**Kick-off: tracked firefighting robot with a water cannon**

Industrial fire brigades want a remote-controlled tracked robot that takes a water cannon where a crew can't stand. We plan 60 a year.

**Water.** It throws 40 L/s of water or foam with 8 bar at the nozzle, at least 55 m in still air, and changes to a wide fog by remote control. The supply is one DN80 hose with a G3 thread (ISO 228), at up to 10 bar. The jet aims from 15° to 75° above level and 75° to each side, by power or by hand. The robot must stand firm under the full jet.

**Driving.** It travels at 1 m/s. With the jet shut it starts a full hose against 2,400 N for up to ten seconds, then drags 900 N without a pause. It needs 80 mm of ground clearance when standing.

**Size.** With the cannon pointing ahead it stays within 1,600 × 1,050 × 1,350 mm, aerials included, and under 400 kg, for the brigades' lifts and vans.

**Duty.** A call-out lasts 2.5 hours. The brigades have 48 V charging equipment. Electrics are to meet IP67, and the robot must withstand radiant heat near the fire while the hose is charged. The operator needs a view ahead, behind and along the jet. A bystander must be able to stop the machine at its tail.

**Cost.** Aim for €28,000 a machine in parts and labour, with at most €20,000 of dedicated tooling for the whole product.

**Maker.** We are a special-vehicle builder with a sheet-metal and machine shop. There are no press dies or injection moulds for this job, and two fitters with an overhead crane build each machine.

---

**The jet tries to tip the robot**

At 8 bar water leaves at √(2 × 800,000 / 1,000) = 40 m/s, so 40 kg/s pushes back with 1,600 N. I plan for 337 kg, and to be safe count on only 330 to hold the robot down. That is 3,240 N acting 0.395 m ahead of the last road wheels, or 1,280 N m holding the robot down.

The tilt axis is 722 mm high. At 10° above level the jet's line passes 0.58 m from the last wheels' contact and takes 930 N m. At 35° it takes only 250. A nozzle tilting at the top of its pipe, 932 mm up, would add 330 N m at 10° and leave almost nothing. So the pipe loops over and comes down again. A 200 kg carrier would hold only 780 N m, so I don't chase low mass.

Each newton of hose drag adds 0.45 N m. Full drag is therefore allowed only with the jet shut. With water on, the controller gives peak pull only above 30°. Below that it keeps to rated pull, and pans past 30° only while the tracks stand braked; they stay braked until the jet is back within 30° or above it. It raises the nozzle if the hull rears or leans sideways. If the hull rears it also cuts the tracks' pull, with or without water.

**Water above, electrics below**

A pipe through the hull would sit lower, but a leak would flood the battery. I put the battery, track drives and controller in a welded 304 tub, 1,155 × 490 × 255 mm, and run the DN80 pipe over its lid. The tub has 5 mm sides and a 3 mm bent shell. Screws clamp the lid through 3 mm spacers, so its 4.5 mm foam is always squeezed by a third. A membrane breather evens the pressure when hot steel is quenched.

The cannon stands on a 6 mm stainless bridge screwed through the lid into the tub's rim. At the lowest jet the feet see about 500 N m. Over 140 mm and two M8 screws that is 1.8 kN each, even if the pipe's rear stay carries nothing.

**Keeping the tracks on the ground**

Each side has a stock 150 mm rubber track on five 110 mm road wheels. Rigidly mounted wheels would be cheaper, but one high stone would lift the rest. Three wheels ride on sprung arms and the first two on a rocking bogie. The foremost stands 61 mm higher, to meet edges on a slope.

Most springs are 51 N/mm. The last arms, which take the jet's reaction, have 112 N/mm. Arms are laser-cut S355 plates welded to turned hubs, with greased bronze bushes on stainless posts. The idler slides 45 mm back to slacken the track for fitting.

**Pulling a full hose**

The sprocket has twelve 72 mm pitches, so its radius is 137.5 mm. Starting at 2,400 N asks 165 N m a side. An 880 W motor through 35:1 gives 2.8 × 35 × 0.92 = 90 N m continuously and 200 for ten seconds; the gearbox is rated at 260. That makes 1,310 N of steady pull and 2,910 N at peak.

Two in-line drives won't fit. Their motors alone take 440 of the 480 mm inside the tub. Right-angle gearboxes need 195 mm each and let the motors lie lengthwise. The sprocket's load goes into two 6207 bearings in a housing outside the wall, not into the gearbox.

**Turning a pipe under pressure**

Pan and tilt need the same thing: a watertight joint that holds its angle. The cost aim settles this. I use one swivel twice, with the same spindle, seals, worm, wheel and gear case, and only the housing changes hand.

A worm with a 4.9° lead holds the load by itself; spur gearing would need a brake. The jet runs 60 mm left of the pan axis, because centring it would push the gooseneck 60 mm further right. That offset costs 1,600 × 0.985 × 0.06 = 95 N m, and about 111 with seal drag. The pan drive gives 8.9 × 42 × 0.41 = 153 N m. The jet's line crosses the tilt axis, so tilt carries only weight and seal drag, against a rated 95 N m. A handwheel on each worm works without power, and a pin in a groove ends the travel either way.

**Jet and fog from one nozzle**

A 76 mm baffle leaves a ring 5.2 mm wide, 1,180 mm² in area. With a discharge coefficient of 0.85 that passes 0.85 × 1,180 mm² × 40 m/s = 40 L/s. A shim under the baffle trims the flow by 0.6 L/s for each 0.1 mm. An 800 N actuator moves a sleeve 30 mm: back for a 120° fog, forward for a jet.

**Heat, sight and radio**

A mast carries a mist head fed from the same pipe. Sixteen 2 mm jets burst on a cap and wet the robot. Cameras look ahead from the nose, back from the mast and along the jet. The longest aerial is 665 mm. On the 915 mm mast it would reach 1,580 mm, over the limit, so the aerials stand on the low rear deck and reach 1,190.

**Shapes for sixty a year**

Pressed covers would need dies, so the cover is flat facets of 2 mm DC01, laser-cut, bent and welded. Only four pieces are sand cast in A356: two swivel housings, the gooseneck and the outlet elbow. They need patterns and core boxes, with draft and machined faces. Wheel discs, seal rings and the nozzle's body, baffle and sleeve are turned from 6061 and anodised.

**Power and cables**

The battery holds 48 V × 72 Ah = 3,456 Wh and lies low and forward. It is 240 mm high, which leaves 7 mm between its straps and the lid. The stop button on the rear plate opens the main contactor's coil circuit; the tracks lose power and their spring brakes close. Four flexible metal conduits run from a junction box through one rubber boot to the cannon, with slack for pan and tilt.

**Building and opening it**

The fitters weld and coat the tub, then fit idlers, suspension, drives and electrics, and close the lid. The waterway and the finished cover go on by crane, then tracks, cannon, hatches, decks and skirts. Fuses and battery plugs lie under two hatches beneath the middle deck. Changing the battery means removing cannon, cover, waterway and lid. I accept that, because the pack is charged in place.

**Check against the brief**

- Flow: 40 L/s by calculation, to be tested, also with premixed foam. The waterway may lose 2 bar of the supply's 10, which put only 1 × 88.9 / (2 × 3) = 15 MPa on the pipe. Castings and joints are to be pressure-tested.
- Throw of 55 m, and the remote change to fog at full flow: to be tested.
- Aim: met by power with the tracks braked. The mechanism gives 10–90° and 90° each way, against 15–75° and 75°. Pan held to 30° at full jet below 30° would miss the target there, so the controller allows full pan while the tracks stand braked, as the side sum below holds on level ground, and raises the nozzle if the hull leans sideways. On the move, pan is still held to 30° there. The handwheels know no such limit, so the controller must also brake the tracks when the pan encoder passes it. Panning by hand against the full jet takes 111 / (42 × 0.41) = 6.4 N m, some 100 N at the handwheel's rim, plus the motor's drag; to be tested.
- Standing firm: met against tipping, with no pull from the hose. At the lowest jet it is 930 against 1,280 N m ahead, and about 970 against 3,240 × 0.407 = 1,320 N m to the side. The hull pitches by an estimated 4°, to be tested. The jet's level push exceeds the steady track pull up to 35°, so the robot holds its place on the brakes and doesn't advance. At the lowest jet that needs a grip of 1,576 / 3,518 = 0.45, so wet ground is to be tested. Panned to the side, the jet pushes up to 0.18 + 0.06 = 0.24 m ahead of the centre of gravity and tries to slew the hull with 1,576 × 0.24 = 380 N m. That takes more grip, and is to be tested too.
- Speed: met, 3,000 / 35 / 60 × 0.864 m = 1.2 m/s against 1.
- Hose pull: the drives' pull covers both figures, with 410 N over in steady pull and 510 N at the start for the tracks' own resistance. That resistance, and the sealed tub's heat in steady pull, must still be worked out. The start takes 0.45 × 2,400 = 1,080 of the 1,280 N m that hold the robot down. A slope eats into that, so the controller cuts the tracks' pull if the hull rears. Starting at 2,400 N needs a grip of 2,400 / 3,240 = 0.74, so wet ground is to be tested. Wet concrete often gives rubber less, and even 400 kg would need 0.61, so the tread must be changed for one that grips better.
- Ground clearance: met with the jet shut, 98 mm under the drain screw against 80.
- Size: met, about 1,430 mm with the nozzle lowest and the sleeve forward, 933 over the skirt screws, 1,190 high, within 1,600 × 1,050 × 1,350.
- Mass: 337 kg planned, 35 of them the battery. The first machine must be weighed, as it may come out some 25 kg heavier, still under 400.
- Duration: 3,456 / 1,100 W = 3.1 hours at the assumed mean load. A 60 Ah pack would give 2.6, and fall short once it had lost 5%. This one, 6 kg heavier, still gives 0.8 × 3,456 / 1,100 = 2.5 hours when it is down to 80%. The 1,100 W are to be measured on a call-out, and an aged pack is to be tested.
- 48 V charging: open. The brigades must be asked whether their chargers suit a LiFePO4 pack, keep to the circuit's 12 A and start on a dead socket.
- G3 inlet, rear stop, and the views ahead, behind and along the jet: met. Flat on the mast's sloping back, the rear camera would look 16° upwards. A 36° steel wedge, welded on and bored for the camera's barrel, aims it 20° down. Its picture is 60° high, so the lower edge looks 50° down, just past the deck's tail. From 825 mm up it meets the ground 825 / tan 50° = 690 mm behind the lens, which is 360 mm behind the tow eyes.
- IP67 and radiant heat: to be tested, the heat once the brigades have named its flux. The nozzle actuator, mist valve, gas sensor and aerials are ordered to IP67, like the other electrics outside the tub.
- Cost and tooling: not costed. Parts, labour and patterns must be priced against €28,000 and €20,000 before release. The shared swivel, stock tracks and dampers, bent sheet and only four castings serve both.

design.py (build123d, millimetres) builds the pieces and their assembly, and ends with product, the parts list, where each made piece names the folder of its shop programs. Its other words: bodies: what moves as one, the first standing still; joins: how the copies of a body hold; joints: a tree, each at 0 in the pose drawn; stops: copies that meet at the end of a range; loops: pins that close a linkage; couples: gears, screws, belts and cables; rolls: how it runs on the floor; springs: their two ends; order: each copy with the way it comes from, and how far; show: about six seconds of the product at work; along: threaded on before the wire is fixed; yearly: how many are made in a year; spec: the ratings, loads, sizes and flows of such a product; drives: what moves each axis; tools: tool points with their payload; harnesses: wires and cables with their ends, holds and runs, cut to length. Part 1 of 5:

FILE: design.py
"""Tracked firefighting robot with a 40 L/s monitor. x points to the rear, y to the robot's right, z up."""

import math

from build123d import *


LEFT, RIGHT = SIDES = (-1, 1)
FORE, AFT, UP, DOWN = (-1, 0, 0), (1, 0, 0), (0, 0, 1), (0, 0, -1)
PORT, STARBOARD = (0, -1, 0), (0, 1, 0)

# Standards
PITCH = {3: 0.5, 4: 0.7, 5: 0.8, 6: 1, 8: 1.25, 10: 1.5, 12: 1.75, 16: 2}
CLEAR = {3: 3.4, 4: 4.5, 5: 5.5, 6: 6.6, 8: 9, 10: 11, 12: 13, 16: 16.3}
FLATS = {6: 10, 8: 13, 10: 16, 12: 18, 16: 24, 20: 30}
G_HALF, G_NOZZLE, G_INLET = (20.96, 1.814), (75.18, 2.309), (87.88, 2.309)  # ISO 228 G1/2, G2 1/2, G3: diameter, pitch
G_HALF_DRILL = 19.15
BEARINGS = {"7202": (15, 22.6, 35, 11), "6204": (20, 28.6, 47, 14), "6205": (25, 33.6, 52, 15),
            "6207": (35, 47, 72, 17), "6817": (85, 94, 110, 13)}  # bore, inner ring, outside, width
RUN, PRESS, SLIP = 0.06, 0.04, 0.2  # on diameter: running play, interference, play in a laser-cut hole
K5, N7, H7 = 0.01, -0.02, 0.02  # ISO 286, one value for all sizes: a bearing's shaft, and the bore of a fixed and of a floating one
WELD_NUTS = {5: ("ISO 21670", 8, 5, 15.5), 6: ("ISO 21670", 10, 6, 18.5)}  # flats, height, foot

# Tub
TUB_Y, TUB_FRONT, TUB_REAR, TUB_FLOOR, TUB_TOP = 245, -540, 615, 110, 365
WALL, SHELL, RIM, LID, DOUBLER, TOW_PAD = 5, 3, 8, 3, 6, 15  # plate thicknesses
TUB_IN, FLOOR = TUB_Y - WALL, TUB_FLOOR + SHELL
TUB_PROFILE = [(TUB_FRONT, TUB_TOP - RIM), (TUB_FRONT, 234), (-478, TUB_FLOOR), (570, TUB_FLOOR),
               (TUB_REAR, 150), (TUB_REAR, 335), (585, TUB_TOP - RIM)]
HATCH_X, HATCH_Y, LID_REAR = (-505, 440), 210, 475
FOAM, SPACER_T, SPACER_D = 4.5, 3, 14  # the screws clamp through spacers, which squeeze the foam by a third
LID_Z = TUB_TOP + SPACER_T
LID_TOP, LID_LIP, LID_SCREW_Y, LID_SCREW_X = LID_Z + LID, 400, 226, (-522, 457)
LID_SCREWS = ([(x, s * LID_SCREW_Y) for x in (-500, -400, -20, 100, 220, 340, 450) for s in SIDES]
              + [(LID_SCREW_X[0], y) for y in (-130, 0, 130)] + [(LID_SCREW_X[1], y) for y in (-135, 135)])
# A service opening on each side of the feed pipe, over the fuses and the battery's plugs; a driver reaches its screws with the mid deck off
ACCESS_X, ACCESS_Y, ACCESS_W, ACCESS_RIM, HATCH_T = (-85, 80), 87, 90, (24, 14), 5
HATCH_SCREWS = [(x + s * ACCESS_RIM[0] / 2, y) for s, x in zip(SIDES, ACCESS_X) for y in (-22, 22)]
ACCESS_SCREWS = [(x, s * ACCESS_Y + y) for s in SIDES for x, y in HATCH_SCREWS]
RIB_X, RIB = (-112, 160), 4
BAR_X, BAR_Y, BAR_W, BAR_H = (-450, 400), 185, 25, 10  # floor bars
BAR_TOP = FLOOR + BAR_H
PANEL_Z, PANEL_HOLE = 266, 22  # rear controls in IEC 60947 holes
SERVICE_Y, CHARGE_Y, ISOLATOR_Y, STOP_Y, SERVICE_SCREWS = -141, -52, 38, 130, 26
TOW_Y, TOW_Z = 208, 188
SOCKET_X, SOCKET_Y, SOCKET_HOLE, SIGNAL_Y, SIGNAL_HOLE = 505, 110, 25, 72, 16  # M23 and M12 deck sockets
SOCKET_TOP, SIGNAL_TOP = 18, 13
BREATHER, BREATHER_HOLE = (530, -185), 32  # on the rim, in the shelter of the left wing
BILGE_X, BILGE_D = 535, 30  # a drain screw under the floor
RATING_PLATE, RATING_Y = (60, 28, 0.5), 180

# Running gear. Points are (x, z); u is measured outward from the middle of a track.
TRACK_Y, TRACK_W, TRACK_PITCH, TRACK_LINKS, BELT, TREAD, CORD = 347, 150, 72, 40, 11, 11, 4.5
WALL_U = TUB_Y - TRACK_Y
WHEEL_D, IDLER_D, SPROCKET_TEETH, SPROCKET_T = 110, 200, 12, 15
SPROCKET_ROOT = round(SPROCKET_TEETH * TRACK_PITCH / math.tau - CORD)
WHEEL_Z = WHEEL_D / 2 + BELT + TREAD
SPROCKET, IDLER, ROLLER = (495, 232), (-514, 300), (-55, 420)  # the track's cord runs 40 x 72 = 2880 round the wheels
BOGIE_WHEELS = [(-420, 138), (-296, WHEEL_Z)]
ARM_REACH, ARM_EYE = (175, -155), (100, -75)  # wheel and damper eye, from the arm's pivot
ARM_WHEELS = [(x, WHEEL_Z) for x in (-60, 160, 360)]
ARM_PIVOTS = [(x - ARM_REACH[0], z - ARM_REACH[1]) for x, z in ARM_WHEELS]
BOGIE_EYE = (-322, 161)
BOGIE_PIVOT, BOGIE_PIN, BOGIE_STOP, STOP_D = (-248, 176), (-345, 122), (-357, 153), 12
DAMPER_EYES = [BOGIE_EYE] + [(x + ARM_EYE[0], z + ARM_EYE[1]) for x, z in ARM_PIVOTS]
DAMPER_L, BUMP, DROOP = 175, 14, 8  # eye to eye, and the stroke each way
SPRING_SEAT, SPRING_D, SEAT_T, EYE_BORE, EYE_BOLT = 45, 42, 5, 13, 8.1
SPRING_FITTED = 100
# Wire, active coils, free length: 51 N/mm, and 112 on the last arms, which take the jet's reaction and the hose's drag
SPRINGS = {"Bogie spring": (6.5, 8, 111), "Spring": (6.5, 8, 115), "Rear spring": (7.5, 7, 109)}
DAMPER_SPRINGS = ("Bogie spring", "Spring", "Spring", "Rear spring")
# The end dampers are fitted this much shorter, so they bottom before the first wheel reaches the idler, or the last one the sprocket
CLOSED_BY = {"Bogie spring": 4, "Spring": 0, "Rear spring": 2}
POSTS = [BOGIE_PIVOT, *ARM_PIVOTS, *[(x, z + DAMPER_L - CLOSED_BY[spring]) for (x, z), spring in zip(DAMPER_EYES, DAMPER_SPRINGS)]]
POST_D, POST_HEX, BUSH_D, BUSH_L, HUB_D, HUB_WAIST, PIN_HEAD, PIN_GREASE_Z = 20, 27, 24, 22, 34, 37, 6, -3
ARM_U, ARM_T, RAIL_U, RAIL_T, BEAM_T = 18, 6, 26, 6, 12  # inner faces and thicknesses
BOSS_D, DISC_U, NUT_U = 56, (34, 60), 45
HEAVY_WASHER = (30, 13, 6)  # DIN 7349 M12: outside, bore, thickness
DISC_FLOOR = NUT_U - HEAVY_WASHER[2]
LIP_D, LIP_BORE, LIP_GAP, LIP_U = 53, 48, 0.5, DISC_U[0] - 1  # a disc's hub runs in the lip of its boss, in a gap packed with grease
GUIDE_U, GUIDE_H, ROLLER_EAR = (13, 28, 34), 18, 33  # a guide lug's inner flank, tip and foot; the rail's radius under its tips
CAP_D, CAP_T, CAP_PCD, IDLER_CAP_D, IDLER_PCD = 84, 4, 54, 110, 80
IDLER_BEARING_U, IDLER_SEAL_U, IDLER_SEAL = 42, -57, (54, 32, 8)
SLIDE_T, SLIDE_Z, SLIDE_END, SLIDE_STUDS, STUD_D, STUD_HEX = 20, 288, -294, (-422, -330), 24, 36
SLIDE_PLAY = 0.5  # under the heads of its studs; both faces of the slide are milled
TAKE_UP, STRETCH = 45, 8  # the idler goes back to give the track 72 mm of slack, and forward as the track wears
JACK_Z, JACK_U, JACK_LUG, JACK_HOLE = 249, WALL_U + SLIDE_T / 2, 10, 10.3
JACK_EAR, JACK_NUT_X, JACK_WINDOW = (-516, -469), -501, 16
SKIRT_Y, SHEET = 461, 2
SKIRT = [(-542, 272), (-560, 320), (-546, 364), (-505, 396), (-62, 457), (485, 358), (537, 297), (540, 250),
         (-247, 256), (-288, 221), (-469, 221)]
SKIRT_FLANGES, SKIRT_FLANGE = 5, 30  # the first five edges are folded in
SKIRT_SCREWS = [(-344, 350), (-190, 334), (53, 332), (225, 350)]

# Track drive, measured outward from the inside of the wall
HOUSING_D, HOUSING_FLANGE, HOUSING_L, DRIVE_PCD, HOUSING_RING = 90, (WALL, 17), 80, 130, 146
DRIVE_BEARINGS, SHAFT_D, SHAFT_IN, HUB_Z, GEARBOX_PILOT = (10, 52), 30, -50, (84, 130), 4
BORE_CLIP, CLIP_GROOVE = (75, 64, 2.5), (7, 9.65)  # DIN 472 72 x 2.5: groove, inside, thickness; the groove's flanks
SPROCKET_Z, SPROCKET_PCD, HUB_BARREL = TRACK_Y - TUB_IN - SPROCKET_T / 2, 136, 60
KEYED_SEAT = SHAFT_D - 0.03  # f6, in the gearbox and in the sprocket's hub
DRIVE_KEYS, DRIVE_KEY = (-26, 107), (8, 7, 36, 4)  # DIN 6885: width, height, length, depth in the shaft
GEARBOX_W, GEARBOX_L, GEARBOX_NECK, DRIVE_RATIO, MOTOR_L = 110, 195, 75, 35, 220
MOTOR_Z, MOTOR_GLANDS, GLAND_L = GEARBOX_W / 2 - GEARBOX_L, ((22, 22), (-20, 15)), 10

# Cover: inner faces of 2 mm sheet, right half
COVER_Y, COVER_FOOT, NOSE_X, TAIL_X = 251, 374, -546, 570
NOSE_CORNER, NOSE_APEX_Y, SHOULDER_RISE, SHOULDER_CAMBER = 475, 121, 0.072, 0.2
CREASE, PEAK, TAIL_RIDGE, TAIL_CORNER = (-460, 107, 543), (97, 163, 582), (TAIL_X, 126, 532), (TAIL_X, COVER_Y, 504)
VALLEY_X, SHOULDER_X, LEDGE = 165, 300, 26
FACE = [(214, 461), (214, 404), (150, COVER_FOOT)]  # lamp face, (y, z)
APRON = [(168, 449), (COVER_Y + SHEET, 432), (COVER_Y + SHEET, COVER_FOOT)]
INLET_ARCH, APRON_SLOT, APRON_HOLE, TAIL_SCREW = (61, 458), (98, 150, 398), (241, 389), (240, 487)
LAMP_Y, LAMP_Z, LAMP_D, EYE_Y, EYE_D = 140, 436, 63, 37, 42
NOSE_SLOTS = [(74, 26), (84, 40), (94, 26)]  # y, height
VENT_X, VENT_STEP, VENT_COUNT = -440, 26, 11
GRILLE, GRILLE_SLOTS = (233, 476), (16, 40, 52, 52, 40, 16)
COVER_SCREW_X, COVER_SCREW_Z = (-300, -120, 60, 230), 389  # a driver reaches them under the track's upper run
DECK_SCREW_X = (-270, -160, 15)  # the first pair is in the hood
DECK_TONGUE = [(PEAK[0], 104), (134, 56)]  # the mid deck reaches into the aft deck, up to the mast
AFT_SCREWS = [(125, 87), (405, 57), (548, 86)]
WING_SCREWS = [(345, 236), (445, 236), (545, 236), (165, 171)]
WING_Y, BEACON_X, SHORT_AERIAL_X, AERIAL_X, AERIAL_HOLE = 187, 339, 440, 537, 16
AERIALS = {"Short": (245, ()), "Right": (585, (310,)), "Left": (665, (165, 400))}  # length, and the foot of each loading coil
CABLE_HOLE, CABLE_HOLE_D = (-192, -88), 36
THIN_CONDUIT, MOTOR_CONDUIT, BOOT_PITCH, BOOT_LEAN = (5, 7.5), (7, 10), 11.5, 5  # conduits: bore, outside
# The corner of the boot that each conduit takes, and its size
CONDUITS = {"eye": (-1, -1, THIN_CONDUIT), "tilt": (-1, 1, MOTOR_CONDUIT), "jet": (1, 1, THIN_CONDUIT), "pan": (1, -1, MOTOR_CONDUIT)}
LID_TIES, LID_TIE_Y = (240, 150, 60), -180
BOW_X, FRAME = 272, 5  # cross bow and shelf under the decks
RADIO_Y, RADIO_Z, RADIO_SCREWS, POD_Y, POD_SCREWS = 135, 470, 84, 222, 72

# Mast
MAST_Y, MAST_FRONT, MAST_TOP, MAST_TOP_REAR, MAST_FOOT_REAR = 36, 141, 913, 278, 381
MAST_CHEEK = [(153, 610), (255, 734), (231, 870), (MAST_FRONT - SHEET, 870)]
MAST_BASE, MAST_SCREWS = 6, [(x, s * 22) for x in (255, 350) for s in SIDES]
REAR_CAMERA_DROP, REAR_CAMERA_SCREWS = 80, 48
CAMERA_WEDGE = (36, 32)  # its angle, and its depth along the rear camera's axis
MIST_X, MIST_Z, MIST_CAP_Z, MIST_TOP = 185, 935, 1025, 1054
MIST_JETS, MIST_JET_D, MIST_RINGS, MIST_THREAD, MIST_STEM = 8, 2, (4, 10), (30, 1.5), (14, 26)  # heights above the cap's rim

# Waterway under the cover: DN80
PIPE_D, PIPE_WALL, PIPE_Z, PIPE_END, PIPE_BEND = 88.9, 3, 452, 520, 76
BRIDGE_T, BRIDGE_W, BRIDGE_BOLTS, BRIDGE_FOOT_Y, BRIDGE_TOP_Y = 6, 180, 140, 185, 86
BRIDGE_TOP = PIPE_Z + PIPE_BEND + BRIDGE_T
STAY_X, STAY_T, STAY_Y = 425, 4, 40
NIPPLE_L, COUPLING_X = 70, 566
VALVE_Z, VALVE_L, PIPE_THREAD, MIST_TUBE, NIPPLE_Z = 524, 66, 14, 22, PIPE_Z + 39
NIPPLE_TOP = VALVE_Z + PIPE_THREAD - NIPPLE_Z

# Monitor
PAN_X, PAN_Z, TILT_X, TILT_Y, TILT_Z, JET_Y = -217, 672, -400, 178, 722, -60
ELEVATION, WORM_LEAN = 35, 21
# The robot's weight holds it down with 1280 N m over the last wheels. The jet's 1600 N take 930 of that at 10 degrees above level and 250 at 35,
# and the hose 0.45 for each newton of drag. The tracks' pull is the sum of drag and the jet's level part, so the full 2400 N are drawn only with the jet shut.
# With water on, the controller gives the peak pull only above 30 degrees (1080 N m at most). Below that it keeps to the rated pull, and pans past
# 30 degrees only while the tracks stand braked. It raises the nozzle when the tilt sensor finds the hull rearing or leaning sideways,
# and cuts the tracks' pull when the hull rears.
PAN_RANGE, TILT_RANGE = [-90, 90], [ELEVATION - 90, ELEVATION - 10]
BASE_Z, BASE_D, BASE_T, BASE_PCD, RISER_D = BRIDGE_TOP, 160, 11, 136, 110
NECK_D, NECK_WALL, NECK_TOP, NECK_OUT, NECK_BENDS = 93, 7, 932, 258, (90, 125, 78)
NECK_SLOPE = math.degrees(math.atan2(NECK_TOP - TILT_Z, PAN_X - TILT_X))
ELBOW_D, ELBOW_BORE, ELBOW_BEND = 90, 64, 80
# Swivel, along its axis from the back of the inlet flange; the worm lies along y
FLANGE_D, FLANGE_PCD, WAIST_D, WAIST = 146, 128, 128, (45, 99)
BODY_Z, SPINDLE_FLANGE, SWIVEL_L = (14, 122), (123, 135), 149
INLET_CLOCK = round(NECK_SLOPE) - WORM_LEAN - 45  # the inlet bolts straddle the gooseneck
WATER_D, NOSE_D, SPINDLE_D, SEAT_D = 66, 80, 85, 110
PILOT, FACE_GAP, SWIVEL_BEARINGS, NOSE_RINGS = 2, 2.4, (46, 103), (22, 32)  # the gap squeezes a 3 mm O-ring by a fifth
RECESS, SEAL_COLLAR, SHOULDER_D, WEEP_Z, WEEP_D, OUTER_RING_Z = PILOT + FACE_GAP, (115, 3), 92, sum(NOSE_RINGS) / 2, 3, 34
LIMIT_PIN, LIMIT_HOLE, LIMIT_GROOVE = (8, 18), 7.97, (9, 6)  # diameter and length; its press fit; width and depth
WORM_X, WORM_Z, WORM_BOSS, WORM_ENDS, PAD_SCREWS = 67, 72, 52, (-65, 55), 40
WORM_MODULE, WHEEL_TEETH, WHEEL_W, WHEEL_HUB, WORM_L, BACKLASH, GEAR_PLAY = 2.5, 42, 16, 102, 36, 0.25, 0.1
WHEEL_RIM, WHEEL_LAND = 109.4, 93.6
WHEEL_ENDS = (SWIVEL_BEARINGS[0] + BEARINGS["6817"][3] - WORM_Z, SWIVEL_BEARINGS[1] - WORM_Z)  # it fills the room between the bearings
PAN_CLOCK, TILT_CLOCK = -3 * 360 / WHEEL_TEETH, -ELEVATION - WORM_LEAN  # how far each spindle stands turned in its housing
WORM_D, WORM_LEAD = 2 * WORM_X - WORM_MODULE * WHEEL_TEETH, math.pi * WORM_MODULE
WORM_TIP = WORM_D / 2 + WORM_MODULE
LEAD_ANGLE = math.degrees(math.atan(WORM_MODULE / WORM_D))  # 4.9 degrees: it locks itself
WHEEL_BORE, ENCODER_FLAT, ENCODER_STUB, WORM_CAP, WORM_SEAL = SPINDLE_D + 2 * RUN, 3, 19, 4, 22
WHEEL_KEY, WHEEL_KEY_Z, WHEEL_KEYS = (8, 7, 22, 4), 92, (0, 180)  # DIN 6885; two low keys suit the hollow spindle: 50 MPa at 180 N m
KEYWAY_FLOOR, KEYWAY_R = WHEEL_W / 2 + 0.5, 2.5  # the wheel's keyways are milled into its hub, and end short of the teeth
SPUR_KEY, SPUR_PLAY, SPUR_CLIP = (4, 4, 14, 2.5), 0.03, (11.5, 1)  # DIN 6885; the groove and thickness of a DIN 471 circlip
PAPER = 0.5  # gaskets of the gear drives
WORM_SHIM, WORM_PLAY = (35, 25, 1), 0.05  # DIN 988, picked from 0.8 to 1.2 at assembly for this end play
PAD_RING, PAD_REBATE = (35, 2), (40.4, 1.6)  # an O-ring in each pad lets case and cap seat metal to metal
# The gear case's pilot in the worm's bore, and its bores for the worm and the gearmotor's pilot
CASE_PILOT_D, CASE_PILOT_L, PILOT_LEAD_IN, CASE_BORE = BEARINGS["7202"][2] - 0.03, 5, 0.5, 25
PADS = (WORM_ENDS[0] - CASE_PILOT_L, WORM_ENDS[1] + WORM_SHIM[2] + WORM_PLAY)
MOTOR_FACE = PADS[0] + PAPER
SPUR_MODULE, SPUR_TEETH, SPUR_W, SPUR_Y, STUB_D = 1.5, 39, 16, -86, 12
GEARMOTOR_X, GEARMOTOR_SCREWS = WORM_X + SPUR_MODULE * SPUR_TEETH, 48
CASE_X, CASE_W, CASE_DEPTH, CASE_WALL, CASE_LID = (26, 166), 84, 36, 8, 6
CASE_POCKET = (CASE_X[0] + 9, CASE_X[1] - 9)
CASE_SCREWS = [(x, s * y) for x, y in ((CASE_X[0] + 4.5, 32), (108, (CASE_W - CASE_WALL) / 2)) for s in SIDES] + [(CASE_X[1] - 4.5, 0)]
CLIP_SCREW = (CASE_X[0] + 4.5, CASE_W / 2, 18)  # on each side of the case
STUB_END, PIN_Y, PIN_CLOCK, HANDWHEEL_D, EXTENSION_L, STEADY_BORE = -134, -126, 55, 125, 222, 22
WEB = (-70, 48)  # between these angles the waist is filled out to the worm's boss
GREASE_Z = (54, 90)
CONDUIT_ENTRY, ENCODER_ENTRY = ((14, -40, -52), Vector(0, -0.6, 0.8)), ((0, -40, -100), Vector(0, -0.6, -0.8))  # a gearmotor's glands: mouth, direction
# Nozzle, along the jet from the tilt axis; x is its upper side
NOZZLE_Z, ELBOW_END, SPIDER_T, BARREL_D, MOUTH_Z = 113, 135, 15, 84, 320
SPIDER_Z, SPIDER_D, SPIDER_PILOT, STEM_SEAT, NOZZLE_RING = ELBOW_END + 1.6, 72, (70, 8), 12, 215
SPIDER_STEP = SPIDER_T - SPIDER_PILOT[1] - 0.5
FOG_SLOPE, RING_GAP, MOUTH_R = 30, 5.2, 12  # the mouth and the baffle's back rise at this angle, which makes a cone of 120 degrees
SLEEVE_Z, SLEEVE_D, SLEEVE_FLAT, SLEEVE_RANGE = (162, 329), 112, 52, [-5, 25]
BARREL_Z = SLEEVE_Z[0] + SLEEVE_RANGE[0]
BAFFLE_Z, BAFFLE_D, BAFFLE_RIM, TIP_Z = 298, 76, 328, 356
BAFFLE_SEAT, BAFFLE_SHIM = 318, (14, 8, 1)  # DIN 988, picked at the flow test: each 0.1 is 0.6 L/s
STEM_TOP, SLEEVE_THROAT = BAFFLE_SEAT - BAFFLE_SHIM[2], 90
COLLAR_Z, COLLAR_T, COLLAR_D, COLLAR_PAD = 136, 20, 90, 57
ACTUATOR_Y, LUG_Z, LUG_SCREWS, ACTUATOR_SCREWS = -77, (264, 280, 304), [(-9, 293), (9, 293)], (-42, -28)
# The actuator's foot, and its spigot, which takes the thrust into a drilled socket in the collar
ACTUATOR_FOOT, FOOT_SPIGOT_D, FOOT_SPIGOT_L, FOOT_SOCKET, DRILL_POINT = 8, 10, 4.5, 5, 0.3
LUG_THREAD, CAMERA_PAD, CAMERA_X, CAMERA_W = 6.5, -70, -112, 68

# Electrics in the tub
BATTERY_X, BATTERY_SIZE, BATTERY_MAT, BATTERY_PLAY, STRAP_X = -295, (340, 320, 240), 3, 1.5, (-390, -200)
BATTERY_Z, BATTERY_SOCKETS = FLOOR + BATTERY_MAT, [(182, ACCESS_Y, 160), (178, -ACCESS_Y, 160)]  # SB175 for the load, XT60 for charging
POWER_TRAY_X, POWER_TRAY_T, POWER_SCREW_X = (-100, 150), 5, (-80, 130)
POWER_Z = BAR_TOP + POWER_TRAY_T
FUSE_X, FUSE_Z, FUSE_BRIDGE_W, FUSE_SCREW_X = 20, 310, 90, (-10, 50)
# Units on the power tray and on the fuse bridge: length, width, height, and the middle of each copy
POWER_UNITS = {"Motor driver": (130, 85, 45, [(62, -122), (62, 122)]), "Converter 24 V": (90, 62, 42, [(-38, -45)]),
               "Converter 12 V": (90, 62, 32, [(82, -45)]), "Contactor": (54, 54, 60, [(98, 48)]), "Minus bar": (100, 20, 50, [(-5, 6)])}
FUSES = {"Main fuse": (64, 30, 26, [(FUSE_X, 60)]), "Charge guard": (40, 24, 26, [(FUSE_X, -60)]),
         "Converter fuse": (40, 24, 26, [(FUSE_X, 89), (FUSE_X, -89)]), "Driver fuse": (40, 24, 26, [(FUSE_X, -115), (FUSE_X, 115)])}
UNITS = POWER_UNITS | FUSES
# On their tops: the x of each M6 stud, and the (x, y) of each socket
STUDS = {"Contactor": (-19, 19), "Main fuse": (-24, 24), "Minus bar": (-42, -14, 14, 42),
         **dict.fromkeys(("Converter fuse", "Driver fuse", "Charge guard"), (-12, 12))}
SOCKETS = {"Motor driver": [(-48, 0), (-12, 0), (15, 0), (42, 0)], "Converter 24 V": [(-28, 0), (28, 0)], "Converter 12 V": [(-28, 0), (28, 0)],
           "Contactor": [(0, 14)]}
SOCKET_H, MOUNT_H, CLIP_T, CLIP_REACH, CONDUIT_GLAND, PORT_L = 4, 5, 1.5, 12, 10, 8
# The cover's distribution box hangs under the bow. Its ports: the face, fore or aft, and the place in the row
COVER_BOX, COVER_BOX_SIZE, COVER_BOX_SCREWS, PORT_PITCH = (BOW_X, 140, 399), (46, 132, 36), [(-56, 31), (56, 31)], 26
COVER_PORTS = {name: (face, k - 2) for face, row in zip(SIDES, ("valve gas range lamp1 lamp2", "siren beacon1 video beacon2 trunk"))
               for k, name in enumerate(row.split())}
# The monitor's junction box hangs on the bridge. Its sockets: place along the aft face, and diameter
MONITOR_BOX_SIZE, MONITOR_BOX_DROP, MONITOR_BOX_SCREWS = (80, 76, 40), 130, 92
MONITOR_PORTS, MONITOR_PORT_Z = {"power": (21, 23), "angles": (-13, 12), "picture": (-30, 8)}, 22
GLAND_PITCH, GLAND_Z, GLAND_THREAD, GLAND_LENGTHS, GLAND_GRIP = 19, 16, (12, 1.5), (8, 22), 12
HANGER_X, HANGER_GAP, HANGER_SCREWS = (-149, -128), 1, [(-138, -53), (-138, -73)]
RADIO_SOCKETS, VIDEO_SOCKETS, RADIO_T = [(20, -22), (-20, 0)], [(22, 30), (0, 30), (22, 6), (22, -30), (-22, 0), (-22, -24)], 30
CONTROL_X, CONTROL_Y, CONTROL_Z, CONTROL_SCREW_X = (170, 375), 168, 294, (185, 360)
TRAY_TIE_X, TRAY_TIES = 360, (-105, -62, 60, 100)  # pairs of slots, where the leads of the deck sockets are tied down
BOARD_SIZE, BOARD_T, BOARD_HOLES, BOARD_X, BOARD_Y, STANDOFF_L = (130, 100), 1.6, (120, 90), 243, 75, 8
SUPPLY_PLUG, SUPPLY_PEG = (-34, -39), (6.17, -6.025)  # the monitor board's Molex Mega-Fit 76829 header, and its pegs from pin 1


# ---------------------------------------------------------------- features that many pieces share

def turned(profile, mode=Mode.ADD):
    """Revolves a half section, given as (diameter, z), about Z."""
    with BuildSketch(Plane.XZ, mode=Mode.PRIVATE) as section:
        Polygon(*[(d / 2, z) for d, z in profile], align=None)
    revolve(section.sketch, Axis.Z, mode=mode)


def prism(outline, height, plane=Plane.XY, corner=0, mode=Mode.ADD):
    """Extrudes a polygon from a plane, with its corners rounded."""
    with BuildSketch(plane, mode=Mode.PRIVATE) as shape:
        Polygon(*outline, align=None)
        if corner:
            fillet(shape.vertices(), corner)
    extrude(shape.sketch, height, dir=plane.z_dir, mode=mode)


def block(xs, ys, zs, corner=0, mode=Mode.ADD):
    prism([(xs[0], ys[0]), (xs[1], ys[0]), (xs[1], ys[1]), (xs[0], ys[1])], zs[1] - zs[0], Plane.XY.offset(zs[0]), corner, mode)


def rod(d, start, way, length, mode=Mode.ADD):
    add(Solid.make_cylinder(d / 2, length, Plane(start, z_dir=way)), mode=mode)


def drill(d, spots, way, depth):
    add([Solid.make_cylinder(d / 2, depth, Plane(spot, z_dir=way)) for spot in spots], mode=Mode.SUBTRACT)


def tap(d, spots, way, depth):
    """Blind tapped holes, drilled three pitches deeper than their thread."""
    drill(d, spots, way, depth)
    drill(round(d - PITCH[d], 1), spots, way, depth + 3 * PITCH[d])


def slots(plane, ends, width, depth):
    """Round-ended slots between pairs of centres, cut from a plane along its normal."""
    with BuildSketch(plane, mode=Mode.PRIVATE) as shape:
        for a, b in ends:
            with Locations(((a[0] + b[0]) / 2, (a[1] + b[1]) / 2)):
                SlotCenterToCenter(math.dist(a, b), width, rotation=math.degrees(math.atan2(b[1] - a[1], b[0] - a[0])))
    extrude(shape.sketch, depth, dir=plane.z_dir, mode=Mode.SUBTRACT)


def keyseat(key, d, z, clock=0):
    """The pocket for a parallel key in a shaft, that many degrees from +x."""
    width, height, length, depth = key
    slots(Plane.YZ.rotated((0, 0, clock)).offset(d / 2 - depth), [((0, z - (length - width) / 2), (0, z + (length - width) / 2))], width, height)


def keyway_top(key, d):
    return d / 2 + key[1] - key[3] + 0.3


def keyway(key, d, zs):
    half = [(key[0] / 2, 0), (key[0] / 2, keyway_top(key, d))]
    prism(both_halves(half), zs[1] - zs[0], Plane((0, 0, zs[0]), PORT, UP), mode=Mode.SUBTRACT)


def seats(size):
    """The shaft and the bore that a bearing is pressed onto and into, and its width."""
    bore, _, outside, width = BEARINGS[size]
    return bore + K5, outside + N7, width


def span(size, middle=0):
    return middle - size / 2, middle + size / 2


def polar(r, degrees):
    return r * math.cos(math.radians(degrees)), r * math.sin(math.radians(degrees))


def bolt_circle(pcd, z, count=4, start=45):
    return [(*polar(pcd / 2, start + 360 * k / count), z) for k in range(count)]


def square(side, z, x=0):
    return [(x + i * side / 2, j * side / 2, z) for i in SIDES for j in SIDES]


def hexagon(flats):
    return [polar(flats / math.sqrt(3), 60 * k) for k in range(6)]


def both_halves(half):
    """A symmetric outline from its right half, (y, z)."""
    return [*half, *[(-y, z) for y, z in reversed(half)]]


def flipped(point, side=LEFT):
    x, y, z = point
    return x, side * y, z


def relative(point, origin):
    return point[0] - origin[0], point[1] - origin[1]


def wrapped(circles, more=0):
    """The taut line round circles (x, y, radius) that are listed counter-clockwise."""
    circles = [(Vector(x, y), r + more) for x, y, r in circles]
    leaves = [math.degrees(math.atan2((b - a).Y, (b - a).X) - math.acos((r - q) / (b - a).length))
              for (a, r), (b, q) in zip(circles, circles[1:] + circles[:1])]
    edges = []
    for k, (centre, r) in enumerate(circles):
        after, q = circles[(k + 1) % len(circles)]
        sweep_by = (leaves[k] - leaves[k - 1]) % 360
        edges.append(Edge.make_three_point_arc(*[centre + polar(r, leaves[k - 1] + sweep_by * f) for f in (0, 0.5, 1)]))
        edges.append(Edge.make_line(centre + polar(r, leaves[k]), after + polar(q, leaves[k])))
    return Wire(edges)


def folded(thick, radius, toward, *facets):
    """Bent sheet. The facets outline one of its faces with sharp corners, and each shares an edge with an earlier one.
    The metal lies on the side of the first facet that `toward` points to; radius is inside the bends."""
    def normal(ring):
        return sum((a.cross(b) for a, b in zip(ring, ring[1:] + ring[:1])), Vector()).normalized()

    def heading(ring, k):
        return (ring[(k + 1) % len(ring)] - ring[k]).normalized()

    def shared(j):
        return next((i, a, b) for i in reversed(range(j)) for a in range(len(rings[i])) for b in range(len(rings[j]))
                    if all((rings[j][(b + n) % len(rings[j])] - rings[i][a]).cross(heading(rings[i], a)).length < 1e-4 for n in (0, 1)))

    rings = [[Vector(p) for p in facet] for facet in facets]
    if normal(rings[0]).dot(Vector(toward)) < 0:
        rings[0].reverse()
    bends = []
    for j in range(1, len(rings)):
        i, a, b = shared(j)
        if heading(rings[i], a).dot(heading(rings[j], b)) > 0:
            rings[j].reverse()
        first, second = normal(rings[i]), normal(rings[j])
        bends.append((*shared(j), j, math.atan2(first.cross(second).dot(heading(rings[i], a)), first.dot(second))))
    for i, a, b, j, angle in bends:
        setback = (radius + thick * (angle < 0)) * math.tan(abs(angle) / 2)
        for ring, k in ((rings[i], a), (rings[j], b)):
            inward, end = normal(ring).cross(heading(ring, k)), (k + 1) % len(ring)
            for corner, along in ((k, heading(ring, k - 1)), (end, heading(ring, end))):
                ring[corner] = ring[corner] + along * (setback / along.dot(inward))
    solids = [Solid.extrude(Face(Wire.make_polygon(ring)), normal(ring) * thick) for ring in rings]
    for i, a, b, j, angle in bends:
        start, along, out = rings[i][a], heading(rings[i], a), normal(rings[i])
        _, low, high, _ = sorted((ring[(k + n) % len(ring)] - start).dot(along) for ring, k in ((rings[i], a), (rings[j], b)) for n in (0, 1))
        p, q = start + along * low, start + along * high
        axis = Axis(start + out * (radius + thick), -along) if angle < 0 else Axis(start - out * radius, along)
        solids.append(Solid.revolve(Face(Wire.make_polygon([p, q, q + out * thick, p + out * thick])), math.degrees(abs(angle)), axis))
    add(solids[0].fuse(*solids[1:], tol=1e-4))


def strip(profile, ys):
    """Facets of a strip of even width that follows a profile (x, z)."""
    return [[(a[0], ys[0], a[1]), (b[0], ys[0], b[1]), (b[0], ys[1], b[1]), (a[0], ys[1], a[1])] for a, b in zip(profile, profile[1:])]


def hat(half, xs):
    """Facets of a hat section across the robot, from its right half (y, z), foot first."""
    return [[(y, x, z) for x, y, z in facet] for facet in strip(both_halves(half), xs)]


def gear_face(module, teeth, backlash, shift=0, tip=None):
    """Involute teeth of 20 degrees, with a tooth on +x. shift: how far the cutter stands back; tip: the blank's radius, if not the usual one."""
    pitch, alpha = module * teeth / 2, math.radians(20)
    root, tip = pitch - 1.25 * module + shift, tip or pitch + module
    flank, thick = (root, (root + tip) / 2, tip), math.pi * module / 2 + 2 * shift * math.tan(alpha) - backlash

    def half(r):
        at = math.acos(min(pitch * math.cos(alpha) / r, 1))
        return math.degrees(thick / (2 * pitch) + math.tan(alpha) - alpha - math.tan(at) + at)

    edges, step = [], 360 / teeth
    for a in (k * step for k in range(teeth)):
        edges += [Edge.make_three_point_arc(*[polar(r, a - half(r)) for r in flank]),
                  Edge.make_three_point_arc(*[polar(tip, a + f * half(tip)) for f in (-1, 0, 1)]),
                  Edge.make_three_point_arc(*[polar(r, a + half(r)) for r in flank[::-1]]),
                  Edge.make_line(polar(root, a + half(root)), polar(root, a + step - half(root)))]
    return Face(Wire(edges))


def ring(outside, bore, height, lead_in=0):
    """A plain ring that stands on z = 0."""
    with BuildPart() as part:
        turned([(bore, 0), (outside, 0), (outside, height), (bore, height)])
        if lead_in:
            chamfer(part.edges().filter_by(GeomType.CIRCLE), lead_in)
    return part.part


def other_hand(piece):
    with BuildPart() as part:
        add(piece)
        mirror(about=Plane.XZ, mode=Mode.REPLACE)
    return part.part


# ---------------------------------------------------------------- tub

BRIDGE_SCREWS = [(x, s * LID_SCREW_Y) for x in span(BRIDGE_BOLTS, PAN_X) for s in SIDES]
STAY_SCREWS = [(LID_SCREW_X[1], s * STAY_Y) for s in SIDES]


def level(spots, z):
    return [(x, y, z) for x, y in spots]


def make_tub_side():
    with BuildPart() as part:
        prism(TUB_PROFILE, WALL, corner=3)
        drill(CLEAR[16], POSTS + [(x, SLIDE_Z) for x in SLIDE_STUDS], UP, WALL)
        drill(HOUSING_D + 2 * SLIP, [SPROCKET], UP, WALL)
        drill(CLEAR[8], [Vector(SPROCKET) + p for p in bolt_circle(DRIVE_PCD, 0)], UP, WALL)
    return part.part


def make_tub_shell():
    """Bow, floor and rear plate in one bent sheet."""
    with BuildPart() as part:
        folded(SHELL, 4, AFT, *strip(TUB_PROFILE, span(2 * TUB_IN)))
        drill(PANEL_HOLE + 0.3, [(TUB_REAR, y, PANEL_Z) for y in (SERVICE_Y, CHARGE_Y, ISOLATOR_Y, STOP_Y)], FORE, SHELL)
        drill(3, [(TUB_REAR, y, PANEL_Z + z) for y, z, _ in square(SERVICE_SCREWS, 0, SERVICE_Y)], FORE, SHELL)
        drill(CLEAR[12], [(TUB_REAR, s * TOW_Y, TOW_Z) for s in SIDES], FORE, SHELL)
        drill(CLEAR[12], [(BILGE_X, 0, TUB_FLOOR)], UP, SHELL)
    return part.part


def make_tub_rim():
    with BuildPart() as part:
        block((TUB_FRONT, TUB_PROFILE[-1][0]), span(2 * TUB_Y), (0, RIM), 3)
        block(HATCH_X, span(2 * HATCH_Y), (0, RIM), 15, Mode.SUBTRACT)
        drill(6, LID_SCREWS, UP, RIM)
        drill(8, BRIDGE_SCREWS + STAY_SCREWS, UP, RIM)
        for d, y in ((SOCKET_HOLE, SOCKET_Y), (SIGNAL_HOLE, SIGNAL_Y)):
            drill(d + 0.3, [(SOCKET_X, s * y) for s in SIDES], UP, RIM)
        drill(BREATHER_HOLE + 0.3, [BREATHER], UP, RIM)
    return part.part


def make_tub_rib():
    """A frame across floor and walls, notched over the floor bars and the corner welds."""
    inner, outer = span(BAR_W + 10, BAR_Y)
    with BuildPart() as part:
        prism(both_halves([(inner, FLOOR), (inner, BAR_TOP + 3), (outer, BAR_TOP + 3), (outer, FLOOR), (TUB_IN - 8, FLOOR),
                           (TUB_IN, FLOOR + 8), (TUB_IN, 345), (TUB_IN - 22, 345), (TUB_IN - 22, 175), (TUB_IN - 47, 150)]), RIB, corner=2)
    return part.part


def make_floor_bar():
    with BuildPart() as part:
        block(BAR_X, span(BAR_W), (0, BAR_H))
        drill(6, [(x, 0) for x in STRAP_X + POWER_SCREW_X + FUSE_SCREW_X + CONTROL_SCREW_X], UP, BAR_H)
    return part.part


def make_jack_lug():
    foot = WALL_U - JACK_U
    with BuildPart() as part:
        block(span(30), (foot, 14), (0, JACK_LUG), 2)
        drill(JACK_HOLE, [(0, 0)], UP, JACK_LUG)
    return part.part


def make_wall_doubler():
    """It spreads the idler's overhung load into the wall, and is welded tight all round."""
    end = SLIDE_STUDS[1] + 26
    with BuildPart() as part:
        prism([(-520, 240), (end, 240), (end, SLIDE_Z + 22), (-350, SLIDE_Z + 22), (-350, 350), (-520, 350)], DOUBLER, corner=12)
        drill(CLEAR[16], [(x, SLIDE_Z) for x in SLIDE_STUDS], UP, DOUBLER)
    return part.part


def make_tow_pad():
    with BuildPart() as part:
        block(span(50), span(2 * (TUB_IN - TOW_Y)), (0, TOW_PAD), 4)
        drill(12, [(0, 0)], UP, TOW_PAD)
    return part.part


def make_drain_boss():
    return ring(BILGE_D, 8, DOUBLER)


def make_battery_stop():
    with BuildPart() as part:
        block(span(240), (FLOOR, FLOOR + 25), (0, RIB), 2)
    return part.part


def make_lid_gasket():
    with BuildPart() as part:
        block((TUB_FRONT + 2, LID_REAR), span(2 * TUB_IN), (0, FOAM), 5)
        block(HATCH_X, span(2 * HATCH_Y), (0, FOAM), 15, Mode.SUBTRACT)
        drill(SPACER_D + SLIP, LID_SCREWS + BRIDGE_SCREWS + STAY_SCREWS, UP, FOAM)
    return part.part


def make_lid_spacer():
    return ring(SPACER_D, 8.4, SPACER_T)


def access_plate(thick):
    ends, sides = ACCESS_RIM
    block((ACCESS_X[0] - ends, ACCESS_X[1] + ends), span(ACCESS_W + 2 * sides), (0, thick), 20)


def access_opening(y, z, thick):
    block(ACCESS_X, span(ACCESS_W, y), (z, z + thick), 12, Mode.SUBTRACT)


def make_hatch():
    """With its screws out it is stood on its outer edge, and lifted out beside the feed pipe."""
    with BuildPart() as part:
        access_plate(HATCH_T)
        drill(CLEAR[6], HATCH_SCREWS, UP, HATCH_T)
    return part.part


def make_hatch_gasket():
    with BuildPart() as part:
        access_plate(FOAM)
        access_opening(0, 0, FOAM)
        drill(SPACER_D + SLIP, HATCH_SCREWS, UP, FOAM)
    return part.part


def make_lid():
    """Its raised lips stiffen it and carry the cover."""
    with BuildPart() as part:
        folded(LID, 4, PORT, *hat([(COVER_Y, LID_LIP), (COVER_Y, LID_Z)], (TUB_FRONT, LID_REAR)))
        for s in SIDES:
            access_opening(s * ACCESS_Y, LID_Z, LID)
        drill(CLEAR[6], level(LID_SCREWS + ACCESS_SCREWS, LID_Z), UP, LID)
        drill(CLEAR[8], level(BRIDGE_SCREWS + STAY_SCREWS, LID_Z), UP, LID)
        drill(CLEAR[5], [(x, -COVER_Y, COVER_SCREW_Z) for x in COVER_SCREW_X], STARBOARD, 2 * COVER_Y)
    return part.part


def make_battery_mat():
    with BuildPart() as part:
        block(span(BATTERY_SIZE[0]), span(BATTERY_SIZE[1]), (0, BATTERY_MAT), 8)
    return part.part


def make_strap_pad():
    with BuildPart() as part:
        block(span(35), span(BATTERY_SIZE[1] - 20), (0, FOAM), 3)
    return part.part


def make_battery_strap():
    side, top = BATTERY_SIZE[1] / 2 + BATTERY_PLAY, BATTERY_Z + BATTERY_SIZE[2] + SPACER_T - BAR_TOP
    with BuildPart() as part:
        folded(SHEET, 2, UP, *hat([(BAR_Y + 12, 0), (side, 0), (side, top)], span(35)))
        drill(CLEAR[6], [(0, s * BAR_Y) for s in SIDES], UP, SHEET)
    return part.part


def unit_screws(units):
    return [(x + s * (length / 2 + 6), y) for length, _, _, middles in units.values() for x, y in middles for s in SIDES]


def make_power_tray():
    """It leads the drivers' heat into the floor bars."""
    with BuildPart() as part:
        block(POWER_TRAY_X, span(2 * BAR_Y + BAR_W), (0, POWER_TRAY_T), 8)
        drill(CLEAR[6], [(x, s * BAR_Y) for x in POWER_SCREW_X + FUSE_SCREW_X for s in SIDES], UP, POWER_TRAY_T)
        drill(4, unit_screws(POWER_UNITS), UP, POWER_TRAY_T)
    return part.part


def board_holes(x=0, y=0):
    return [(a, b) for a in span(BOARD_HOLES[0], x) for b in span(BOARD_HOLES[1], y)]


def arch(xs, foot, top, screws):
    """A bent sheet across the tub, with its feet screwed to the floor bars."""
    folded(SHEET, 2, UP, *hat([(BAR_Y + 12, foot), (CONTROL_Y, foot), (CONTROL_Y, top)], xs))
    drill(CLEAR[6], [(x, s * BAR_Y, foot) for x in screws for s in SIDES], UP, SHEET)


def make_fuse_bridge():
    """It holds the fuses 33 mm under the lid's top, and far from the minus bar."""
    with BuildPart() as part:
        arch(span(FUSE_BRIDGE_W, FUSE_X), POWER_Z, FUSE_Z, FUSE_SCREW_X)
        drill(CLEAR[4], level(unit_screws(FUSES), FUSE_Z), UP, SHEET)
    return part.part


def make_control_tray():
    """It carries the boards, and shields them from the track motors."""
    with BuildPart() as part:
        arch(CONTROL_X, BAR_TOP, CONTROL_Z, CONTROL_SCREW_X)
        drill(4.2, [p for s in SIDES for p in level(board_holes(BOARD_X, s * BOARD_Y), CONTROL_Z)], UP, SHEET)
        slots(Plane.XY.offset(CONTROL_Z), [[(x, y) for x in span(6, TRAY_TIE_X)] for middle in TRAY_TIES for y in span(10, middle)], 3, SHEET)
    return part.part


def bare_board(pegs=()):
    with BuildPart() as part:
        block(span(BOARD_SIZE[0]), span(BOARD_SIZE[1]), (0, BOARD_T))
        drill(3.2, board_holes(), UP, BOARD_T)
        for peg in pegs:
            drill(3, [peg], UP, BOARD_T)
    return part.part


def make_main_board():
    return bare_board()


def make_monitor_board():
    return bare_board([Vector(SUPPLY_PLUG) + (s * SUPPLY_PEG[0], SUPPLY_PEG[1]) for s in SIDES])


# ---------------------------------------------------------------- suspension and wheels

def wall_stud(z):
    """Half section of the M16 stud that passes through the tub's wall, up to its shoulder at z."""
    return [(0, z - 31), (13, z - 31), (16, z - 29.5), (16, z)]


def make_post():
    """Carries an arm or a damper between the wall and the rail."""
    journal = POST_D - RUN
    with BuildPart() as part:
        turned([*wall_stud(WALL_U), (journal, WALL_U), (journal, RAIL_U - 0.5), (journal - 1, RAIL_U), (0, RAIL_U)])
        prism(hexagon(POST_HEX), -RAIL_U - WALL_U, Plane.XY.offset(WALL_U))
        tap(10, [(0, 0, RAIL_U)], DOWN, 18)
    return part.part


def make_rail():
    (bx, bz), rx = BOGIE_PIVOT, ROLLER[0]
    ears = [p for x, z in ARM_PIVOTS[1:] for p in ((x - 45, 262), (x - 16, z - 17), (x + 16, z - 17), (x + 45, 262))]
    with BuildPart() as part:
        prism([(-365, 368), (-365, 315), (bx - 45, 262), (bx - 17, bz - 17), (bx + 17, bz - 17), (bx + 45, 262), *ears, (310, 315),
               (310, 368)], RAIL_T, corner=12)
        extrude(Face(wrapped([(rx + 64, 356, 12), (*ROLLER, ROLLER_EAR), (rx - 64, 356, 12)])), RAIL_T, dir=UP)
        slots(Plane.XY, [((x - 35, 295), (x + 35, 295)) for x, _ in ARM_PIVOTS], 36, RAIL_T)
        drill(10.5, POSTS, UP, RAIL_T)
        drill(8.4, SKIRT_SCREWS, UP, RAIL_T)
        drill(LIP_D + SLIP, [ROLLER], UP, RAIL_T)
    return part.part


def make_arm_plate():
    along = Vector(ARM_REACH).normalized()
    with BuildPart() as part:
        with BuildSketch():
            add(Face(wrapped([(0, 0, 23), (*ARM_REACH, 23), (*ARM_EYE, 16)])))
            with Locations(ARM_REACH):
                Circle(BOSS_D / 2 + ARM_T + SLIP)
        extrude(amount=ARM_T)
        slots(Plane.XY, [(tuple(along * 40)[:2], tuple(along * 68)[:2])], 14, ARM_T)
        drill(HUB_D + SLIP, [(0, 0)], UP, ARM_T)
        drill(BOSS_D + SLIP, [ARM_REACH], UP, ARM_T)
        drill(8.4, [ARM_EYE], UP, ARM_T)
    return part.part


def make_bogie_arm_plate():
    eye, pin, stop = (relative(p, BOGIE_PIVOT) for p in (BOGIE_EYE, BOGIE_PIN, BOGIE_STOP))
    with BuildPart() as part:
        extrude(Face(wrapped([(0, 0, 23), (*stop, 13), (*pin, 17)])), ARM_T, dir=UP)
        drill(HUB_D + SLIP, [(0, 0)], UP, ARM_T)
        drill(POST_D + SLIP, [pin], UP, ARM_T)
        drill(8.4, [eye], UP, ARM_T)
        drill(STOP_D + SLIP, [stop], UP, ARM_T)
    return part.part


def make_bogie_beam():
    """It rocks until the side of its wide hole meets the stop sleeve."""
    front, rear, stop = (relative(p, BOGIE_PIN) for p in (*BOGIE_WHEELS, BOGIE_STOP))
    with BuildPart() as part:
        with BuildSketch():
            add(Face(wrapped([(*front, 22), (*rear, 22), (*stop, 17)])))
            with Locations(front, rear):
                Circle(BOSS_D / 2 + 10)
        extrude(amount=BEAM_T)
        drill(HUB_D + SLIP, [(0, 0)], UP, BEAM_T)
        drill(BOSS_D + 2 + SLIP, [front, rear], UP, BEAM_T)
        drill(STOP_D + 8, [stop], UP, BEAM_T)
    return part.part


def both_ends(half):
    """A half section that is the same at both ends, from its upper half."""
    return [*half, *[(d, -z) for d, z in reversed(half)]]

def make_arm_hub():
    """Grease goes in between its two bushes, and drives dirt and water out at both ends."""
    end = RAIL_U - 1
    with BuildPart() as part:
        turned(both_ends([(HUB_WAIST, ARM_U), (HUB_D, ARM_U), (HUB_D, end - 0.5), (HUB_D - 1, end), (BUSH_D + 1, end), (BUSH_D, end - 0.5)]))
        drill(6, [(0, 0, 0)], AFT, HUB_WAIST)
    return part.part


def bush(length):
    """Its bore closes to the post's size as it is pressed in."""
    return ring(BUSH_D + PRESS, POST_D + PRESS, length, 0.5)


def make_arm_bush():
    return bush(BUSH_L)


def make_bogie_hub():
    return ring(HUB_D, BUSH_D, 2 * ARM_U - 2, 0.5)


def make_bogie_bush():
    return bush(2 * ARM_U - 0.6)


def make_bogie_pin():
    """The nut seats the washer on its shoulder, so the plates don't pinch the beam. Grease runs from its head to the bush."""
    face, d = ARM_U + ARM_T, POST_D - RUN
    with BuildPart() as part:
        turned([(0, -face - 22), (10, -face - 22), (12, -face - 21), (12, -face), (d - 1, -face), (d, 0.5 - face), (d, face), (0, face)])
        prism(hexagon(24), PIN_HEAD, Plane.XY.offset(face))
        tap(6, [(0, 0, face + PIN_HEAD)], DOWN, 8)
        drill(5, [(0, 0, PIN_GREASE_Z)], UP, face)
        drill(3, [(0, 0, 0)], AFT, POST_D)
    return part.part


def make_wheel_boss():
    _, seat, width = seats("6204")
    with BuildPart() as part:
        turned(both_ends([(BOSS_D + 2, ARM_U), (BOSS_D, ARM_U), (BOSS_D, RAIL_U - 0.5), (BOSS_D - 1, RAIL_U), (LIP_D, RAIL_U), (LIP_D, LIP_U - 0.5),
                          (LIP_D - 1, LIP_U), (LIP_BORE, LIP_U), (LIP_BORE, RAIL_U + 1), (seat, RAIL_U), (seat, RAIL_U - width), (seat - 6, RAIL_U - width)]))
    return part.part


def make_wheel_axle():
    d, _, width = seats("6204")
    with BuildPart() as part:
        turned(both_ends([(d + 5, RAIL_U - width), (d, RAIL_U - width), (d, DISC_FLOOR - 1.5), (d - 1, DISC_FLOOR - 1), (12, DISC_FLOOR - 1),
                          (12, NUT_U + 13.5), (10, NUT_U + 14.5), (0, NUT_U + 14.5)]))
    return part.part


def make_wheel_disc():
    """The nut clamps it between a heavy washer and the bearing's inner ring: 25 kN are 64 MPa under the washer, 93 at the ring."""
    (inner, outer), bore, hub = DISC_U, BEARINGS["6204"][0] + RUN, LIP_BORE - 2 * LIP_GAP
    with BuildPart() as part:
        turned([(bore, RAIL_U + 0.5), (bore + 1, RAIL_U), (28, RAIL_U), (28, RAIL_U + 1), (hub - 1, RAIL_U + 1), (hub, RAIL_U + 1.5), (hub, inner),
                (WHEEL_D - 6, inner), (WHEEL_D, inner + 3), (WHEEL_D, outer - 3), (WHEEL_D - 6, outer), (37, outer), (36, outer - 0.5),
                (36, DISC_FLOOR), (bore, DISC_FLOOR)])
        tap(5, bolt_circle(CAP_PCD, outer), DOWN, 11)
    return part.part


def cap(d, pilot, pcd):
    with BuildPart() as part:
        turned([(0, 0), (pilot - 6, 0), (pilot - 6, -2), (pilot - 1, -2), (pilot, -1.5), (pilot, 0), (d, 0), (d, 1.5), (d - 5, CAP_T), (0, CAP_T)])
        drill(CLEAR[5], bolt_circle(pcd, 0), UP, CAP_T)
    return part.part


def make_wheel_cap():
    return cap(CAP_D, 35.9, CAP_PCD)


def make_idler_cap():
    return cap(IDLER_CAP_D, 53.8, IDLER_PCD)


def make_idler():
    """Two rims that straddle the track's guide lugs."""
    (inner, outer), (_, seat, width) = DISC_U, seats("6205")
    with BuildPart() as part:
        turned(both_ends([(90, inner), (IDLER_D - 6, inner), (IDLER_D, inner + 3), (IDLER_D, outer - 4), (IDLER_D - 8, outer), (seat + 3, outer),
                          (seat + 2, outer - 1), (seat + 2, IDLER_BEARING_U + 1), (seat, IDLER_BEARING_U),
                          (seat, IDLER_BEARING_U - width), (seat - 7, IDLER_BEARING_U - width)]))
        tap(5, bolt_circle(IDLER_PCD, outer), DOWN, 15)
    return part.part


def make_idler_axle():
    d, u, face = BEARINGS["6205"][0], IDLER_BEARING_U, WALL_U + SLIDE_T
    with BuildPart() as part:
        turned([(0, WALL_U + 3), (30, WALL_U + 3), (32, WALL_U + 4), (32, face), (38, face), (38, -u - 22), (32, -u - 16), (32, -u - 2), (30.6, -u), (d, -u),
                (d, u - 3.5), (d - 1, u - 3), (20, u - 3), (20, u + 12), (18, u + 13), (0, u + 13)])
    return part.part


def make_idler_spacer():
    return ring(32, 25.4, 2 * (IDLER_BEARING_U - BEARINGS["6205"][3]), 0.4)


def slide_plate(thick):
    """The jack screw's lock nut lies in a window of its ear, which keeps it from turning."""
    end, z = relative((SLIDE_END, SLIDE_Z), IDLER)
    (front, jack), (back, _), (nut, _) = (relative((x, JACK_Z), IDLER) for x in (*JACK_EAR, JACK_NUT_X))
    with BuildPart() as part:
        prism([(-36, -32), (front, -32), (front, jack - 22), (back, jack - 22), (back, z - 26), (end, z - 26), (end, z + 26), (60, z + 26),
               (25, 36), (-36, 36)], thick, corner=6)
        drill(32 + SLIP, [(0, 0)], UP, thick)
        slots(Plane.XY, [((x - IDLER[0] - TAKE_UP, z), (x - IDLER[0] + STRETCH, z)) for x in SLIDE_STUDS], STUD_D + SLIP, thick)
        block((nut, nut + JACK_WINDOW), span(FLATS[10] + SLIP, jack), (0, thick), mode=Mode.SUBTRACT)
    return part.part


def make_idler_slide():
    front, back = JACK_EAR
    with BuildPart() as part:
        add(slide_plate(SLIDE_T))
        drill(CLEAR[10], [(*relative((front, JACK_Z), IDLER), SLIDE_T / 2)], AFT, back - front)
    return part.part


def make_slide_stud():
    with BuildPart() as part:
        turned([*wall_stud(0), (STUD_D - RUN, 0), (STUD_D - RUN, SLIDE_T + SLIDE_PLAY), (0, SLIDE_T + SLIDE_PLAY)])
        prism(hexagon(STUD_HEX), 6, Plane.XY.offset(SLIDE_T + SLIDE_PLAY))
    return part.part


def make_damper_body():
    """The upper half of a bought coil-over damper. The lower eye is at the origin."""
    seat = SPRING_SEAT + SPRING_FITTED
    with BuildPart() as part:
        turned([(10.1, 75), (26, 75), (26, seat), (SPRING_D + 2, seat), (SPRING_D + 2, seat + 6), (24, seat + 8), (20, DAMPER_L - 11),
                (0, DAMPER_L - 11), (0, 106 + BUMP), (20.1, 106 + BUMP), (20.1, 100 - DROOP), (10.1, 100 - DROOP)])
        rod(30, (0, 0.2 - RAIL_U, DAMPER_L), STARBOARD, 2 * RAIL_U - 0.4)
        drill(POST_D, [(0, -RAIL_U, DAMPER_L)], STARBOARD, 2 * RAIL_U)
    return part.part


def make_damper_rod():
    with BuildPart() as part:
        turned([(0, 6), (15, 6), (15, 24), (26, 37), (26, SPRING_SEAT - SEAT_T), (15, SPRING_SEAT - SEAT_T), (15, SPRING_SEAT - 2),
                (10, SPRING_SEAT - 2), (10, 100), (20, 100), (20, 106), (0, 106)])
        block((0, 11.5), span(10.6), (SPRING_SEAT - SEAT_T, SPRING_SEAT - 2))
        rod(21, (0, -8, 0), STARBOARD, 16)
        drill(EYE_BORE, [(0, -8, 0)], STARBOARD, 16)
    return part.part


def make_spring_seat():
    """It slips over the damper's rod while the spring is held back, and drops onto a spigot with a tongue for its slot."""
    with BuildPart() as part:
        add(ring(SPRING_D + 2, 15 + SLIP, SEAT_T))
        block((0, SPRING_D), span(11), (0, SEAT_T), mode=Mode.SUBTRACT)
    return part.part


def bolt_sleeve(d, length):
    with BuildPart() as part:
        turned([(EYE_BOLT, 0), (d - 1, 0), (d - RUN, 0.5), (d - RUN, length - 0.5), (d - 1, length), (EYE_BOLT, length)])
    return part.part


def make_eye_sleeve():
    """The bolt clamps it between the arm's plates, and the damper's eye turns on it."""
    return bolt_sleeve(EYE_BORE, 2 * ARM_U)


def make_stop_sleeve():
    """It passes through both plates of the bogie arm, and takes the bolt's tension. It is hardened, as the beam strikes its middle."""
    return bolt_sleeve(STOP_D, 2 * (ARM_U + ARM_T))


def coil_spring(name):
    return ring(SPRING_D, SPRING_D - 2 * SPRINGS[name][0], SPRING_FITTED - CLOSED_BY[name])


def make_bogie_spring():
    return coil_spring("Bogie spring")


def make_spring():
    return coil_spring("Spring")


def make_rear_spring():
    return coil_spring("Rear spring")


TRACK_WHEELS = [(*SPROCKET, SPROCKET_ROOT), (*ROLLER, WHEEL_D / 2), (*IDLER, IDLER_D / 2),
                *[(*wheel, WHEEL_D / 2) for wheel in (*BOGIE_WHEELS, ARM_WHEELS[-1])]]
